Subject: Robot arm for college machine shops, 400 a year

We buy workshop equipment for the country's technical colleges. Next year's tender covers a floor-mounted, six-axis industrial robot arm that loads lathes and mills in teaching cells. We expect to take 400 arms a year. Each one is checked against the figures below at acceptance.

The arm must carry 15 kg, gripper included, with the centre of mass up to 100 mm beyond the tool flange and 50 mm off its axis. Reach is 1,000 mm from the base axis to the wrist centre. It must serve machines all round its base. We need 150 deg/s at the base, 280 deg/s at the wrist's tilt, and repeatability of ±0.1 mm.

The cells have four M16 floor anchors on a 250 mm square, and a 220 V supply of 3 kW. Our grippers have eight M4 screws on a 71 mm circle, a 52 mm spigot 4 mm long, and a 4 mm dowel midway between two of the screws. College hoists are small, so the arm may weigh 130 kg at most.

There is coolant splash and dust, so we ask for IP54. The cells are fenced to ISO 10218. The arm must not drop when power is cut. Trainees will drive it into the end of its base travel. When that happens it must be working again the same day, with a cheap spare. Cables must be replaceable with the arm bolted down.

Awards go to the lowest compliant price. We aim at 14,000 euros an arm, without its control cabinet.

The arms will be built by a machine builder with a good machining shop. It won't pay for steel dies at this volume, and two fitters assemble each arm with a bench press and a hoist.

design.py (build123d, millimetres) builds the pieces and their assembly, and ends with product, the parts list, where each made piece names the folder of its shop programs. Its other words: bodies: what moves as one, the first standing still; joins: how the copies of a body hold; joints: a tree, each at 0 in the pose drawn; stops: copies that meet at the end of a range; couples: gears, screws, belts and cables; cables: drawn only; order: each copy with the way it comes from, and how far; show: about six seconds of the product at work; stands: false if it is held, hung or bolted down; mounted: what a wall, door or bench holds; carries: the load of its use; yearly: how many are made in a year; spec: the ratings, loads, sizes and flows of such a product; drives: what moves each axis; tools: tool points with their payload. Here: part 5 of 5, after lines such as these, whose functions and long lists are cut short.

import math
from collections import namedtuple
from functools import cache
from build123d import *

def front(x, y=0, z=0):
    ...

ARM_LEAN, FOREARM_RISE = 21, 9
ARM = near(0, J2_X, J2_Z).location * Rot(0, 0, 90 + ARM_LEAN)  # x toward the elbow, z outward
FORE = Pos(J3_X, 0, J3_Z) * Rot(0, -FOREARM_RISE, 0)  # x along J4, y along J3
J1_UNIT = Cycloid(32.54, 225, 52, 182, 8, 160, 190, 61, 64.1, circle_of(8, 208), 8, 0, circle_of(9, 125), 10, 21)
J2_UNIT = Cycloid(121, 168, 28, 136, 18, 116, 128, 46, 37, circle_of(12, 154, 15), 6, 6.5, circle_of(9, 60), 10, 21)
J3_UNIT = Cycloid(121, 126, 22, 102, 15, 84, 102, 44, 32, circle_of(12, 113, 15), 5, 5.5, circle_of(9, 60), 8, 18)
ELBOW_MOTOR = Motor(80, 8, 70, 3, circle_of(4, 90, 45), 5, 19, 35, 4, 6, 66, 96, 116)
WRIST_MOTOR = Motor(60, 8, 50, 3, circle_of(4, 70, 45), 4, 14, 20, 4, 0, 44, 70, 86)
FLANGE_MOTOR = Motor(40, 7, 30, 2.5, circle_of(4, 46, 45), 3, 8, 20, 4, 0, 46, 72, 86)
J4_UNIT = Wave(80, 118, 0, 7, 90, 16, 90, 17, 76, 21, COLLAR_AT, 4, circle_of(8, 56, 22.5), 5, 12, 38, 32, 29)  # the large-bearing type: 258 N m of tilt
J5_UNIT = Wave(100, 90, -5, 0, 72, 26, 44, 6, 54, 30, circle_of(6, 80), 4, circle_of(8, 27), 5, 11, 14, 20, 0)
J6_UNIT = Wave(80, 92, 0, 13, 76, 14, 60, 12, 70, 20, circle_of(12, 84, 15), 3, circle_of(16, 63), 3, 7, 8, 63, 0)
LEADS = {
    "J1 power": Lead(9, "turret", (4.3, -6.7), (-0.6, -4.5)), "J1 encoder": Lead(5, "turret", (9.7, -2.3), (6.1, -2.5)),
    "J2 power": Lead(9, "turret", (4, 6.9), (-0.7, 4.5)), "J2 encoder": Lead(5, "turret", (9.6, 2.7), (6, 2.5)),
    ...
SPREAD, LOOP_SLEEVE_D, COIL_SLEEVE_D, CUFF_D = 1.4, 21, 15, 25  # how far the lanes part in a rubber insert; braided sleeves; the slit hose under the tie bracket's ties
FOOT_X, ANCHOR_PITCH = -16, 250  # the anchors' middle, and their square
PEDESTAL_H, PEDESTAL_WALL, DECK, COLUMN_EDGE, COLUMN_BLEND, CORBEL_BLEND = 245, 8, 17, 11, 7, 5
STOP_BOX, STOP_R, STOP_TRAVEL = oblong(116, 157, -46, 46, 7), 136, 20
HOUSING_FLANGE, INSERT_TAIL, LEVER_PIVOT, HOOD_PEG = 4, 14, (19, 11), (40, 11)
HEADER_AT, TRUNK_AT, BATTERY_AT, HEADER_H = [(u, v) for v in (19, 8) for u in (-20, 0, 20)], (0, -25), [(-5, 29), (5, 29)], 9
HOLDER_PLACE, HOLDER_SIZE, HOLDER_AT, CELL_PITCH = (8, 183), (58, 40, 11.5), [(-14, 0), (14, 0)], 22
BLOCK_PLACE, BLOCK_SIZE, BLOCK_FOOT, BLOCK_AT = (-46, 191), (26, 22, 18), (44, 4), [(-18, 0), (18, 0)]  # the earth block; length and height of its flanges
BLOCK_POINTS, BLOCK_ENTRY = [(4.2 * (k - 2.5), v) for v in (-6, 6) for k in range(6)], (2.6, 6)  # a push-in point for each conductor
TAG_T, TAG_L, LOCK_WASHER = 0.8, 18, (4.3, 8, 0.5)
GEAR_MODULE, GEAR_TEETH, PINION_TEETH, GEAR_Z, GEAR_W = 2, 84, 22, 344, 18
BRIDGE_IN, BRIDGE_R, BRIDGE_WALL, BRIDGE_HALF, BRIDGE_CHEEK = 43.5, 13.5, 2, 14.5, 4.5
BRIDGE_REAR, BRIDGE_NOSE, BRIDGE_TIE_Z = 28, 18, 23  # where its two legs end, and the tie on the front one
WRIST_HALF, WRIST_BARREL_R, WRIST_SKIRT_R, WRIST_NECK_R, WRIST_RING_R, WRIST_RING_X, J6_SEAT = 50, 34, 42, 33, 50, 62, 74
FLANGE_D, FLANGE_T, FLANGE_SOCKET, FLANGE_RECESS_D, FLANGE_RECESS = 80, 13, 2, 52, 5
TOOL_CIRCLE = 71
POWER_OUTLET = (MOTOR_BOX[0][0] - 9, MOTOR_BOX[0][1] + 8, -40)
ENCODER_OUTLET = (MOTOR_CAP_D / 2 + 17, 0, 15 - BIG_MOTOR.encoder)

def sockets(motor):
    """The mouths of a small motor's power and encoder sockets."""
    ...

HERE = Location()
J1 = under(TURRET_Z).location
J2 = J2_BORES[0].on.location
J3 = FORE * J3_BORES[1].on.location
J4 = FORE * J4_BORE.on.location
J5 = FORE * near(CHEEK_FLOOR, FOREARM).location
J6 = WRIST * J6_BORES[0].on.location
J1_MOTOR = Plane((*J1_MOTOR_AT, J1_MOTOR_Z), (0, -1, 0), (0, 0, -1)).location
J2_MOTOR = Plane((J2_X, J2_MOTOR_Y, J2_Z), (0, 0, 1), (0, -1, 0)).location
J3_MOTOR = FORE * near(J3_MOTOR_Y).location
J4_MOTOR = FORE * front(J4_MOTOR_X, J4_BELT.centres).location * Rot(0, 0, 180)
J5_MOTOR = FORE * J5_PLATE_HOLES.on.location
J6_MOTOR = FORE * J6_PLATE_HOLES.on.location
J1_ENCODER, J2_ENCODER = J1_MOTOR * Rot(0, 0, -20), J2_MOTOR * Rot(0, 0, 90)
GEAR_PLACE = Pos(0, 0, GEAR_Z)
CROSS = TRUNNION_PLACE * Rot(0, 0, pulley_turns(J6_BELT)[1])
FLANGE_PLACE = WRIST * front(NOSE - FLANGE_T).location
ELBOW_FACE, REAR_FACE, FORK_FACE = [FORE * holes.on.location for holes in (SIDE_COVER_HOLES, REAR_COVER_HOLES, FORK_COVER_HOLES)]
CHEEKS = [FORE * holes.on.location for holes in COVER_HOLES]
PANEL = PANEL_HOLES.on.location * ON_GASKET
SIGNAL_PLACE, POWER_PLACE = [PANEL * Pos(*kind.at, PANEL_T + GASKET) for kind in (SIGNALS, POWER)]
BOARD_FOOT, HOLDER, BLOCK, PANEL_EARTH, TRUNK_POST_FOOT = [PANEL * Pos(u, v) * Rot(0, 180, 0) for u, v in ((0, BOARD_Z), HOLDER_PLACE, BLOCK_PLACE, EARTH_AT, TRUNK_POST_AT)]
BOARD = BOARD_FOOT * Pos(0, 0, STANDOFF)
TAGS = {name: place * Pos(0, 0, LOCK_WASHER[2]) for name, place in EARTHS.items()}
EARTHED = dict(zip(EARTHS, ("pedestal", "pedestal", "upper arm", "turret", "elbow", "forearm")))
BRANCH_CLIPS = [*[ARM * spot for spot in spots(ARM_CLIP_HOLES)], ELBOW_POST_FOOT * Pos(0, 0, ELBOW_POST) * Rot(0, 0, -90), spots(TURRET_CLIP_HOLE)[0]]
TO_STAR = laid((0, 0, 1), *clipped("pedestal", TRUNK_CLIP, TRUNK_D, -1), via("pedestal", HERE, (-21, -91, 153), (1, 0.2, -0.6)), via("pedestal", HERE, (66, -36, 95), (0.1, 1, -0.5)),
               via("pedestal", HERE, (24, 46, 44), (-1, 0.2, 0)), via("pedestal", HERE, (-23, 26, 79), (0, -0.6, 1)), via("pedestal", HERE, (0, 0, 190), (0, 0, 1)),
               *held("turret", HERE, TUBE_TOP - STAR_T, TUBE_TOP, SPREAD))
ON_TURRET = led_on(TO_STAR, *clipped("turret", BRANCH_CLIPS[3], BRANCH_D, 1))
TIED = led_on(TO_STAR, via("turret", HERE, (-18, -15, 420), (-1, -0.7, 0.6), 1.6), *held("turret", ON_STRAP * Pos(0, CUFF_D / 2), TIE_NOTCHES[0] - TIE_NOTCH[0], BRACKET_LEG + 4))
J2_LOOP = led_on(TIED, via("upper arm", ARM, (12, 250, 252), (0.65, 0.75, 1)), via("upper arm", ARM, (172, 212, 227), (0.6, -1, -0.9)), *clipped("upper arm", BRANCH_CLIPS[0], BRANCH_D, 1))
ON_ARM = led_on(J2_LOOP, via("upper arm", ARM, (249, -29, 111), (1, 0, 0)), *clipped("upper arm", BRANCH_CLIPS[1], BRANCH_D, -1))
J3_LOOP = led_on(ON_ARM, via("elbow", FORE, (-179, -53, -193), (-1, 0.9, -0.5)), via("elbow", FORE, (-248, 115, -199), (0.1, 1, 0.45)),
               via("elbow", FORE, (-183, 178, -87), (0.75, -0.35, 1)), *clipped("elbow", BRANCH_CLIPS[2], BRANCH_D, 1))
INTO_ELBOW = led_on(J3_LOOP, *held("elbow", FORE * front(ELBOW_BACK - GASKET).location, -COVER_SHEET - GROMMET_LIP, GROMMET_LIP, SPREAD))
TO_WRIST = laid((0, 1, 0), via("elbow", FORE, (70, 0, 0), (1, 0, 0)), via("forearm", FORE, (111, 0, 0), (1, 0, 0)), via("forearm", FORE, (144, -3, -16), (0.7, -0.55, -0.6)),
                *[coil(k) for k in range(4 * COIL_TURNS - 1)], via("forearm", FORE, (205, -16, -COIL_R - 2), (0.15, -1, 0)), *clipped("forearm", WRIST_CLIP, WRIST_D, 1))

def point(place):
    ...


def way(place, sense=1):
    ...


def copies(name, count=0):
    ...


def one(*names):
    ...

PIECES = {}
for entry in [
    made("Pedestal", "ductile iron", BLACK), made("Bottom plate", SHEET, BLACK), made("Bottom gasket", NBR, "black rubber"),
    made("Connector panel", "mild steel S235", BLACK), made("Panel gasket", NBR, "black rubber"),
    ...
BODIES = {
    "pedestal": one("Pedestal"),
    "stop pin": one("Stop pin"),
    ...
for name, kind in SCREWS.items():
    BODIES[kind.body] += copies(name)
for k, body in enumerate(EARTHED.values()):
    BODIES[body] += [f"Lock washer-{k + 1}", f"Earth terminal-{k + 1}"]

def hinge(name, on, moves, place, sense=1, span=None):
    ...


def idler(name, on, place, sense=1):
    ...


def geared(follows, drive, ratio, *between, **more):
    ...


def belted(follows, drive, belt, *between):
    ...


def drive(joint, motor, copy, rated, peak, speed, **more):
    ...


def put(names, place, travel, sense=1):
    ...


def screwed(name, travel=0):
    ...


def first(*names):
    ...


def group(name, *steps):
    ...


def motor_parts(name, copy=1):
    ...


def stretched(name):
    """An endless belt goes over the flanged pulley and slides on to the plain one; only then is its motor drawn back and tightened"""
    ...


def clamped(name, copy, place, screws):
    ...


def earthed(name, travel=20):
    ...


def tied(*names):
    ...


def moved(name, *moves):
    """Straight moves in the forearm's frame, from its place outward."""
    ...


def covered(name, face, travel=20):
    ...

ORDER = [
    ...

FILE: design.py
    moved("Wrist clip-1", (0, 86, 0), (38, 0, 0), (0, 50, 0)), screwed("Wrist clip screw", 140), *earthed("Forearm"),
    group("J5 motor", motor_parts("Small", 2), put(["J5 motor plate"], J5_MOTOR, 30), screwed("J5 motor screw"), put(["Pulley 40-2"], J5_MOTOR, 30), screwed("J5 motor set screw")),
    put(["@J5 motor"], J5_MOTOR, 120), screwed("J5 plate screw"), stretched("J5 belt"),
    group("J6 motor", motor_parts("J6"), put(["J6 motor plate"], J6_MOTOR, 30), screwed("J6 motor screw"), put(["Pulley 30"], J6_MOTOR, 30), screwed("J6 motor set screw")),
    put(["@J6 motor"], J6_MOTOR, 120), screwed("J6 plate screw"), stretched("J6 belt"),
    # The harness is led on from the elbow: along the upper arm, over the tie bracket, and with the turret's cables down the guard tube.
    # The slit star goes in first, the clips and ties close round the harness, and the covers follow, with the split grommet after the rear one.
    put(["Cable star"], HERE, 30), *clamped("Branch", 4, BRANCH_CLIPS[3], "Turret"), tied(*copies("Bracket tie", 2)), put(copies("Branch clip", 2), BRANCH_CLIPS[0], 20), screwed("Arm clip screw"),
    *earthed("Turret"), *earthed("Arm"), *earthed("Pedestal", PEDESTAL_H),
    *covered("Elbow", ELBOW_FACE, 90), *covered("Rear", REAR_FACE), put(["Grommet"], REAR_FACE, 20), put(["Elbow post"], REAR_FACE, 20), *clamped("Branch", 3, REAR_FACE, "Elbow"),
    *[step for k, side in enumerate(("Near", "Far")) for step in (put([f"Forearm gasket-{k + 1}"], CHEEKS[k], 20), put([f"Forearm cover-{k + 1}"], CHEEKS[k], 20), screwed(f"{side} cover screw"))],
    # The trunk's slack reaches out of the pedestal's window, so the panel is wired, and the harness changed, with the robot bolted down.
    group("panel", first("Connector panel"), *[put([f"Connector {part}", f"Power {part}"], PANEL, 30) for part in ("gasket", "housing")], screwed("Connector screw"), screwed("Power screw"),
          put(copies("Standoff", 4), BOARD, 20), put(["Encoder board"], BOARD, 20), screwed("Board screw"), put(["Cell holder"], BOARD, 20), screwed("Holder screw"), put(copies("Cell", 2), BOARD, 20),
          put(["Earth block"], BOARD, 20), screwed("Earth block screw"), *earthed("Panel"), put(["Trunk post"], BOARD, 20), *clamped("Trunk", 1, BOARD, "Panel")),
    put(["Panel gasket"], PANEL, 20), put(["@panel"], PANEL, 100), screwed("Panel screw"), put(["Connector hood", "Power hood"], PANEL, 20),
    put(["Connector lever", "Power lever"], HERE, 50), put(["Connector lever-2", "Power lever-2"], J1, 50),
    put(["Bottom gasket"], J1, 20), put(["Bottom plate"], J1, 20), screwed("Bottom plate screw"),
]


def stop(body, frame, at, heading):
    """A cable's place and heading, given in a link's frame."""
    place = frame * Plane(at, z_dir=heading).location
    return [body, point(place), way(place)]


def strand(lane, *stations):
    """A cable's way along a bundle in which it keeps its lane."""
    return [stop(body, on.location, (lane[0] * parted, lane[1] * parted, 0), (0, 0, 1)) for body, on, parted in stations]


def to_turret(name):
    return strand(LEADS[name].trunk, *TO_STAR) + strand(LEADS[name].branch, *ON_TURRET)


def to_arm(name):
    return strand(LEADS[name].trunk, *TO_STAR) + strand(LEADS[name].branch, *TIED, *J2_LOOP)


def to_elbow(name):
    return to_arm(name) + strand(LEADS[name].branch, *ON_ARM, *J3_LOOP, *INTO_ELBOW)


def routed(body, frame, motor, mouth, *way_points):
    """A cable's last stretch, to its socket."""
    return [*[stop(body, frame, at, heading) for at, heading in way_points], stop(body, motor, mouth.origin, -mouth.z_dir)]


def to_wrist(name):
    """Over the bridge, side by side, and through the J4 sleeve."""
    lead, spring = LEADS[name], BRIDGE_IN - BRIDGE_R
    out, y = BRIDGE_IN + BRIDGE_WALL + lead.d / 2, lead.bridge
    over = [((-out, y, spring), (0, 0, 1)), ((-spring, y, out), (1, 0, 0)), ((spring, y, out), (1, 0, 0)), ((out, y, spring), (0, 0, -1)), ((out, y, BRIDGE_TIE_Z), (0, 0, -1))]
    return [*to_elbow(name), *[stop("elbow", FORE, at, heading) for at, heading in over], *strand(lead.wrist, *TO_WRIST)]


def cable(d, finish, *through):
    return {"d": d, "finish": finish, "through": list(through)}


def earth_lead(*through):
    return cable(LEADS["Arm earth"].d, "green plastic", *through)


def on_block(k, sense):
    """One of the earth block's points; a lead leaves it, or with sense -1 enters it."""
    return stop("pedestal", BLOCK, (*BLOCK_POINTS[k], BLOCK_SIZE[2]), (0, 0, sense))


def on_stud(name, frame=HERE, *way_points):
    """An earth lead's last stretch, to its ring terminal."""
    return [*[stop(EARTHED[name], frame, at, heading) for at, heading in way_points], stop(EARTHED[name], TAGS[name], (TAG_L, 0, 2), (-1, 0, -0.2))]


J3_SOCKETS, SMALL_SOCKETS, J6_SOCKETS = sockets(ELBOW_MOTOR), sockets(WRIST_MOTOR), sockets(FLANGE_MOTOR)
POWER_MOUTH, ENCODER_MOUTH = Plane(POWER_OUTLET, z_dir=(0, 1, 0)), front(*ENCODER_OUTLET)
RUNS = {
    "J1 power": to_turret("J1 power") + routed("turret", HERE, J1_MOTOR, POWER_MOUTH, ((1, 9, 523), (-1, 0.1, 0)), ((-78, 30, 474), (-0.1, 0.3, -1))),
    "J2 power": to_turret("J2 power") + routed("turret", HERE, J2_MOTOR, POWER_MOUTH, ((60, 0, 549), (0, 1, 0.8))),
    "J3 power": to_elbow("J3 power") + routed("elbow", FORE, J3_MOTOR, J3_SOCKETS[0]),
    "J4 power": to_elbow("J4 power") + routed("elbow", FORE, J4_MOTOR, SMALL_SOCKETS[1], ((-46, 39, -18), (0.1, 1, -0.1)), ((-53, 76, -18), (-0.1, 1, 0.2))),
    "J5 power": to_wrist("J5 power") + routed("forearm", FORE, J5_MOTOR, SMALL_SOCKETS[1], ((266, -34, 36), (1, 0.2, -0.1)), ((306, -53, 8), (0.6, -0.1, -1))),
    "J6 power": to_wrist("J6 power") + routed("forearm", FORE, J6_MOTOR, J6_SOCKETS[0], ((216, 11, 31), (1, 0.6, -0.3)), ((245, 51, 11), (0.7, 0.4, -1))),
    "J1 encoder": to_turret("J1 encoder") + routed("turret", HERE, J1_ENCODER, ENCODER_MOUTH, ((15, -2, 535), (0, 0.4, 1))),
    "J2 encoder": to_turret("J2 encoder") + routed("turret", HERE, J2_ENCODER, ENCODER_MOUTH, ((60, -20, 560), (0.4, 0.9, 1)), ((85, 86, 560), (0, 1, -0.2)), ((60, 151, 514), (-0.2, 0.2, -1))),
    "J3 encoder": to_elbow("J3 encoder") + routed("elbow", FORE, J3_MOTOR, J3_SOCKETS[1], ((-64, 21, -5), (0.2, 1, 0.2))),
    "J4 encoder": to_elbow("J4 encoder") + routed("elbow", FORE, J4_MOTOR, SMALL_SOCKETS[0], ((-47, 40, 16), (-0.4, 1, 0.5))),
    "J5 encoder": to_wrist("J5 encoder") + routed("forearm", FORE, J5_MOTOR, SMALL_SOCKETS[0], ((276, -29, 44), (1, -0.1, 0.1)), ((303, -48, 30), (0.7, -0.3, -1))),
    "J6 encoder": to_wrist("J6 encoder") + routed("forearm", FORE, J6_MOTOR, J6_SOCKETS[1], ((234, 4, 35), (-0.4, 1, -0.2)), ((243, 48, 21), (1, 0.5, -1))),
}
OUT_OF_BOARD, OUT_OF_INSERT = (0, 0, 1), (0, 0, -1)
POWER_CONTACTS, EARTH_CONTACTS = [(u, v) for v in (22, 0, -22) for u in (-7, 7)], [(0, 35), (0, -35)]
STARTS = [*[stop("pedestal", POWER_PLACE, (*contact, -INSERT_TAIL), OUT_OF_INSERT) for contact in POWER_CONTACTS],
          *[stop("pedestal", BOARD, (*header, HEADER_H), OUT_OF_BOARD) for header in HEADER_AT]]
FEEDS = [stop("pedestal", POWER_PLACE, (*contact, -INSERT_TAIL), OUT_OF_INSERT) for contact in EARTH_CONTACTS]

BONDS = [on_stud("Pedestal"), to_turret("Turret earth") + on_stud("Turret", HERE, ((54, -18, 534), (0.2, -1, 0))), to_arm("Arm earth") + on_stud("Arm", ARM, ((229, -8, 105), (1, -0.9, 0.3))),
         to_elbow("Elbow earth") + on_stud("Elbow", FORE, ((-52, -30, 8), (0.1, -1, 0))),
         to_wrist("Forearm earth") + on_stud("Forearm", FORE, ((230, -8, 16), (0.1, 0.9, -1)), ((241, 62, -11), (-0.2, 1, -0.8)))]

# Rails, all but the position memory's from the cabinet, which holds the mains fuses, the six drives, the brake outputs and the two-channel stop circuit:
#   motor phases, 220 V, through the power connector, one contact a phase: J1 and J2 8.5 A, 25 A peak, 4 x 1.5 mm2, and J3 4 A, 12 A peak, 4 x 0.75 mm2, on its nine 40 A contacts;
#     J4 and J5 1.5 A, 4.5 A peak, and J6 1.1 A, 3.3 A peak, 4 x 0.34 mm2, and the brakes, on 21 of its 10 A contacts. Each drive has its own cable.
#   earth, from that connector's two earth terminals: one feeds the panel's stud, and the other the earth block, with one conductor to each of its twelve points:
#     the feed, the core of each motor's cable, and a lead of 1.5 mm2 to a stud of its own on pedestal, turret, upper arm, elbow and forearm.
#   brakes, 24 V, a pair in each motor's cable: J1 and J2 0.8 A, J3 0.45 A, J4 to J6 0.3 A. A stop cuts torque and drops all six.
#   encoders, 5 V, 6 x 0.15 A, and a serial pair each: signal connector, trunk cable, the board's 2 A fuse, then one cable for each encoder.
#     Each cable's screen comes to the board on a pin of its own, and goes on to the trunk cable and, by the standoffs, to the earthed panel.
#   position memory, 3.6 V, 6 x 30 uA: two cells, each behind its own resistor and diode, and the battery pair of each encoder cable.
# The cables are rated for torsion of 360 degrees a metre; a braided sleeve covers each open loop and the coil.
CABLES = [
    *[cable(LEADS[name].d, "black rubber", start, *run) for start, (name, run) in zip(STARTS, RUNS.items())],
    cable(8, "grey rubber", stop("pedestal", SIGNAL_PLACE, (0, -14, -INSERT_TAIL), OUT_OF_INSERT), stop("pedestal", BOARD, (-31, -14, 39), (1, -0.4, 0.1)),
          stop("pedestal", BOARD, (*TRUNK_AT, HEADER_H + 3), OUT_OF_INSERT)),
    *[cable(1.4, colour, stop("pedestal", HOLDER, (3.6 * u + HOLDER_PLACE[0] + pole, 1 - HOLDER_SIZE[1] / 2, HOLDER_SIZE[2]), OUT_OF_BOARD),
            stop("pedestal", BOARD, (2.3 * u + pole, v + 3.5, 16), (-u, -2, 0)), stop("pedestal", BOARD, (u + pole, v, HEADER_H), OUT_OF_INSERT))
      for u, v in BATTERY_AT for pole, colour in ((-1, "red plastic"), (1, "black plastic"))],
    earth_lead(FEEDS[0], stop("pedestal", BLOCK, (13, -10, 27), (-0.3, 1, 0.4)), on_block(11, -1)), earth_lead(FEEDS[1], *on_stud("Panel", BOARD, ((0, -5, 48), (-1, 0.6, 0)), ((-64, 32, 18), (-0.2, 0.6, -1)))),
    # Each motor cable's earth core leaves the end of its jacket, behind the insert, and goes to the block.
    *[cable(1.8, "green plastic", stop("pedestal", POWER_PLACE, (u, v, -INSERT_TAIL - 2), (0, 0.2, -1)), on_block(k, -1)) for k, (u, v) in zip((5, 0, 4, 1, 3, 2), POWER_CONTACTS)],
    *[earth_lead(on_block(6 + k, 1), *run) for k, run in enumerate(BONDS)],
    *[cable(d, finish, *strand((0, 0), *run)) for d, finish, run in ((CUFF_D, "black rubber", TIED[1:]), (LOOP_SLEEVE_D, "black plastic", [TIED[-1], *J2_LOOP[:-1]]),
                                                                    (LOOP_SLEEVE_D, "black plastic", [ON_ARM[-1], *J3_LOOP[:-1]]), (COIL_SLEEVE_D, "black plastic", TO_WRIST[:-1]))],
]

product = {
    "name": "Six-axis industrial robot arm, 15 kg",
    "yearly": 400,
    "pieces": PIECES,
    "bodies": BODIES,
    "joins": [[*one(a, b), "press"] for a, b in (
        ("Guard tube", "Turret"), ("Cable star", "Guard tube"), ("Thin bearing inner ring", "Centre gear"), ("J1 seal", "J1 carrier"), ("J1 seal-2", "Turret"), ("J2 seal", "Turret"),
        ("J3 seal", "Elbow"), ("Hub cap", "Upper arm"), ("Hub cap-2", "Upper arm"), ("Thin bearing outer ring-2", "Forearm"), ("Cross seal", "Trunnion"),
        ("Large dowel", "J1 carrier"), ("Large dowel-2", "J2 carrier"), ("Dog dowel", "Turret"), ("Dog dowel-2", "Turret"), ("Small dowel", "J3 carrier"),
        ("Bridge insert", "Cable bridge"), ("Bridge insert-2", "Cable bridge"),
        ("Shaft bearing inner ring", "Cross shaft"), ("Shaft bearing inner ring-2", "Cross shaft"))]
             # Anaerobic retaining compound holds each wrist dowel in its flexspline; the link's blind slot then shuts it in.
             + [[*one(a, b), "glue"] for a, b in (("Wrist dowel", "J4 flexspline"), ("Wrist dowel-2", "J5 flexspline"))]
             + [[*one(a, b), "snap"] for a, b in (("Cell", "Cell holder"), ("Cell-2", "Cell holder"), ("Grommet", "Rear cover"))]
             + [[*one(a, b), "tie"] for a, b in (("Bracket tie", "Tie bracket"), ("Bracket tie-2", "Tie bracket"), ("Bridge tie", "Cable bridge"))],
    "joints": [
        hinge("J1", "pedestal", "turret", J1, -1, [-180, 180]),
        # With J1 beyond 135 either way, the controller ends this range at 162, so that the elbow clears the connectors.
        hinge("J2", "turret", "upper arm", J2, -1, [ARM_LEAN - 90, ARM_LEAN + 145]),
        # Folded further, the forearm would meet the turret. To clear turret, pedestal and connectors at any J1, J4 and J5, the controller narrows this range along straight lines:
        # from below to -42 at J2 = 0 and under, -48 at 10 to 70, -30 at 90, -11 at 110, 22 at 150 and 43 at 166; from above to 172 at J2 = -69, and 217 from -25 on.
        hinge("J3", "upper arm", "elbow", J3, 1, [ARM_LEAN - FOREARM_RISE - 60, ARM_LEAN - FOREARM_RISE + 205]),
        hinge("J4", "elbow", "forearm", J4, 1, [-170, 170]),
        hinge("J5", "forearm", "wrist", J5, 1, [-125, 125]),
        hinge("J6", "wrist", "flange", J6, 1, [-360, 360]),
        {"name": "stop pin", "type": "slide", "on": "pedestal", "moves": "stop pin", "at": [STOP_R, -STOP_TRAVEL, PEDESTAL_H], "axis": [0, 1, 0], "range": [0, 2 * STOP_TRAVEL]},
        idler("centre gear", "turret", GEAR_PLACE), idler("J1 rotor", "turret", J1_MOTOR, -1), idler("J2 rotor", "turret", J2_MOTOR, -1), idler("J3 rotor", "elbow", J3_MOTOR),
        idler("J4 input", "elbow", J4), idler("J4 rotor", "elbow", J4_MOTOR), idler("J5 input", "forearm", J5), idler("J5 rotor", "forearm", J5_MOTOR, -1),
        idler("J6 input", "wrist", J6), idler("cross shaft", "wrist", CROSS * Pos(0, 0, WRIST_HALF)), idler("J6 rotor", "forearm", J6_MOTOR),
    ],
    # The J6 belt runs from the forearm to the wrist, so bending J5 turns J6 by 1/80 unless its motor follows; the couples leave that out
    "couples": [
        geared("centre gear", "J1", -J1_UNIT.ratio, "J1 sleeve", "J1 carrier", unit=True), geared("J1 rotor", "centre gear", -GEAR_TEETH / PINION_TEETH, "Pinion", "Centre gear"),
        geared("J2 rotor", "J2", J2_UNIT.ratio, "J2 input gear", "J2 carrier", unit=True), geared("J3 rotor", "J3", -J3_UNIT.ratio, "J3 input gear", "J3 carrier", unit=True),
        geared("J4 input", "J4", -J4_UNIT.ratio, "J4 wave generator", "J4 flexspline", unit=True), belted("J4 rotor", "J4 input", "J4 belt", "Pulley 40", "Pulley 60"),
        geared("J5 input", "J5", -J5_UNIT.ratio, "J5 wave generator", "J5 flexspline", unit=True), belted("J5 rotor", "J5 input", "J5 belt", "Pulley 40-2", "Plain pulley 40"),
        geared("J6 input", "J6", -J6_UNIT.ratio, "J6 wave generator", "J6 flexspline", unit=True), geared("cross shaft", "J6 input", -1, "Mitre gear", "Mitre gear-2"),
        belted("J6 rotor", "cross shaft", "J6 belt", "Pulley 30", "Plain pulley 30"),
    ],
    # J2 to J6 end at the controller's limits. Past 164 degrees the dog pushes the pin along its greased pocket, whose ends stop J1 at 181 either way;
    "stops": [{"joint": "stop pin", "at": at, "between": one("Stop pin", "Pedestal")} for at in (0, 2 * STOP_TRAVEL)],
    # Each rating is the lesser of the reducer's own and motor x ratio x efficiency (0.8 cycloidal, 0.7 strain wave).
    "drives": [drive("J1", "Large", 1, 470, 1225, 165), drive("J2", "Large", 2, 412, 1029, 185), drive("J3", "J3", 1, 167, 412, 200),
               drive("J4", "Small", 1, 50, 137, 265), drive("J5", "Small", 2, 40, 82, 310), drive("J6", "J6", 1, 17, 50, 310, **{"with": "J5"})],
    "tools": [{"on": "Tool flange-1", "at": point(FLANGE_PLACE * Pos(0, 0, FLANGE_T)), "payload_kg": 15}],
    "cables": CABLES,
    "order": ORDER,
    "show": [
        {"move": {"J1": -55, "J2": 45, "J3": -5, "J5": -49, "J6": 45}, "seconds": 1.2},
        {"move": {"J2": 72, "J3": 2, "J5": -29}, "seconds": 0.7},
        {"move": {"J2": 40, "J3": 0, "J5": -59}, "seconds": 0.7},
        {"move": {"J1": 60, "J2": 25, "J3": 20, "J4": 90, "J5": 65, "J6": -180}, "seconds": 1.4},
        {"move": {"J2": 55, "J3": 45, "J6": 180}, "seconds": 1.2},
        {"move": {"J1": 0, "J2": 0, "J3": 0, "J4": 0, "J5": 0, "J6": 0}, "seconds": 1.2},
    ],
    "carries": [{"on": ["Tool flange-1"], "newtons": 150}],
    "stands": False,  # it is bolted down, and works behind a fence whose gate is in the cabinet's stop circuit
    "mounted": ["Pedestal-1"],
    "spec": {"grams": 105000, "volts": 220, "watts": 3000, "ip": 54,
             "mates": [["Pedestal-1", f"holes {ANCHOR_PITCH}"], ["Tool flange-1", f"PCD {TOOL_CIRCLE}"]]},
}
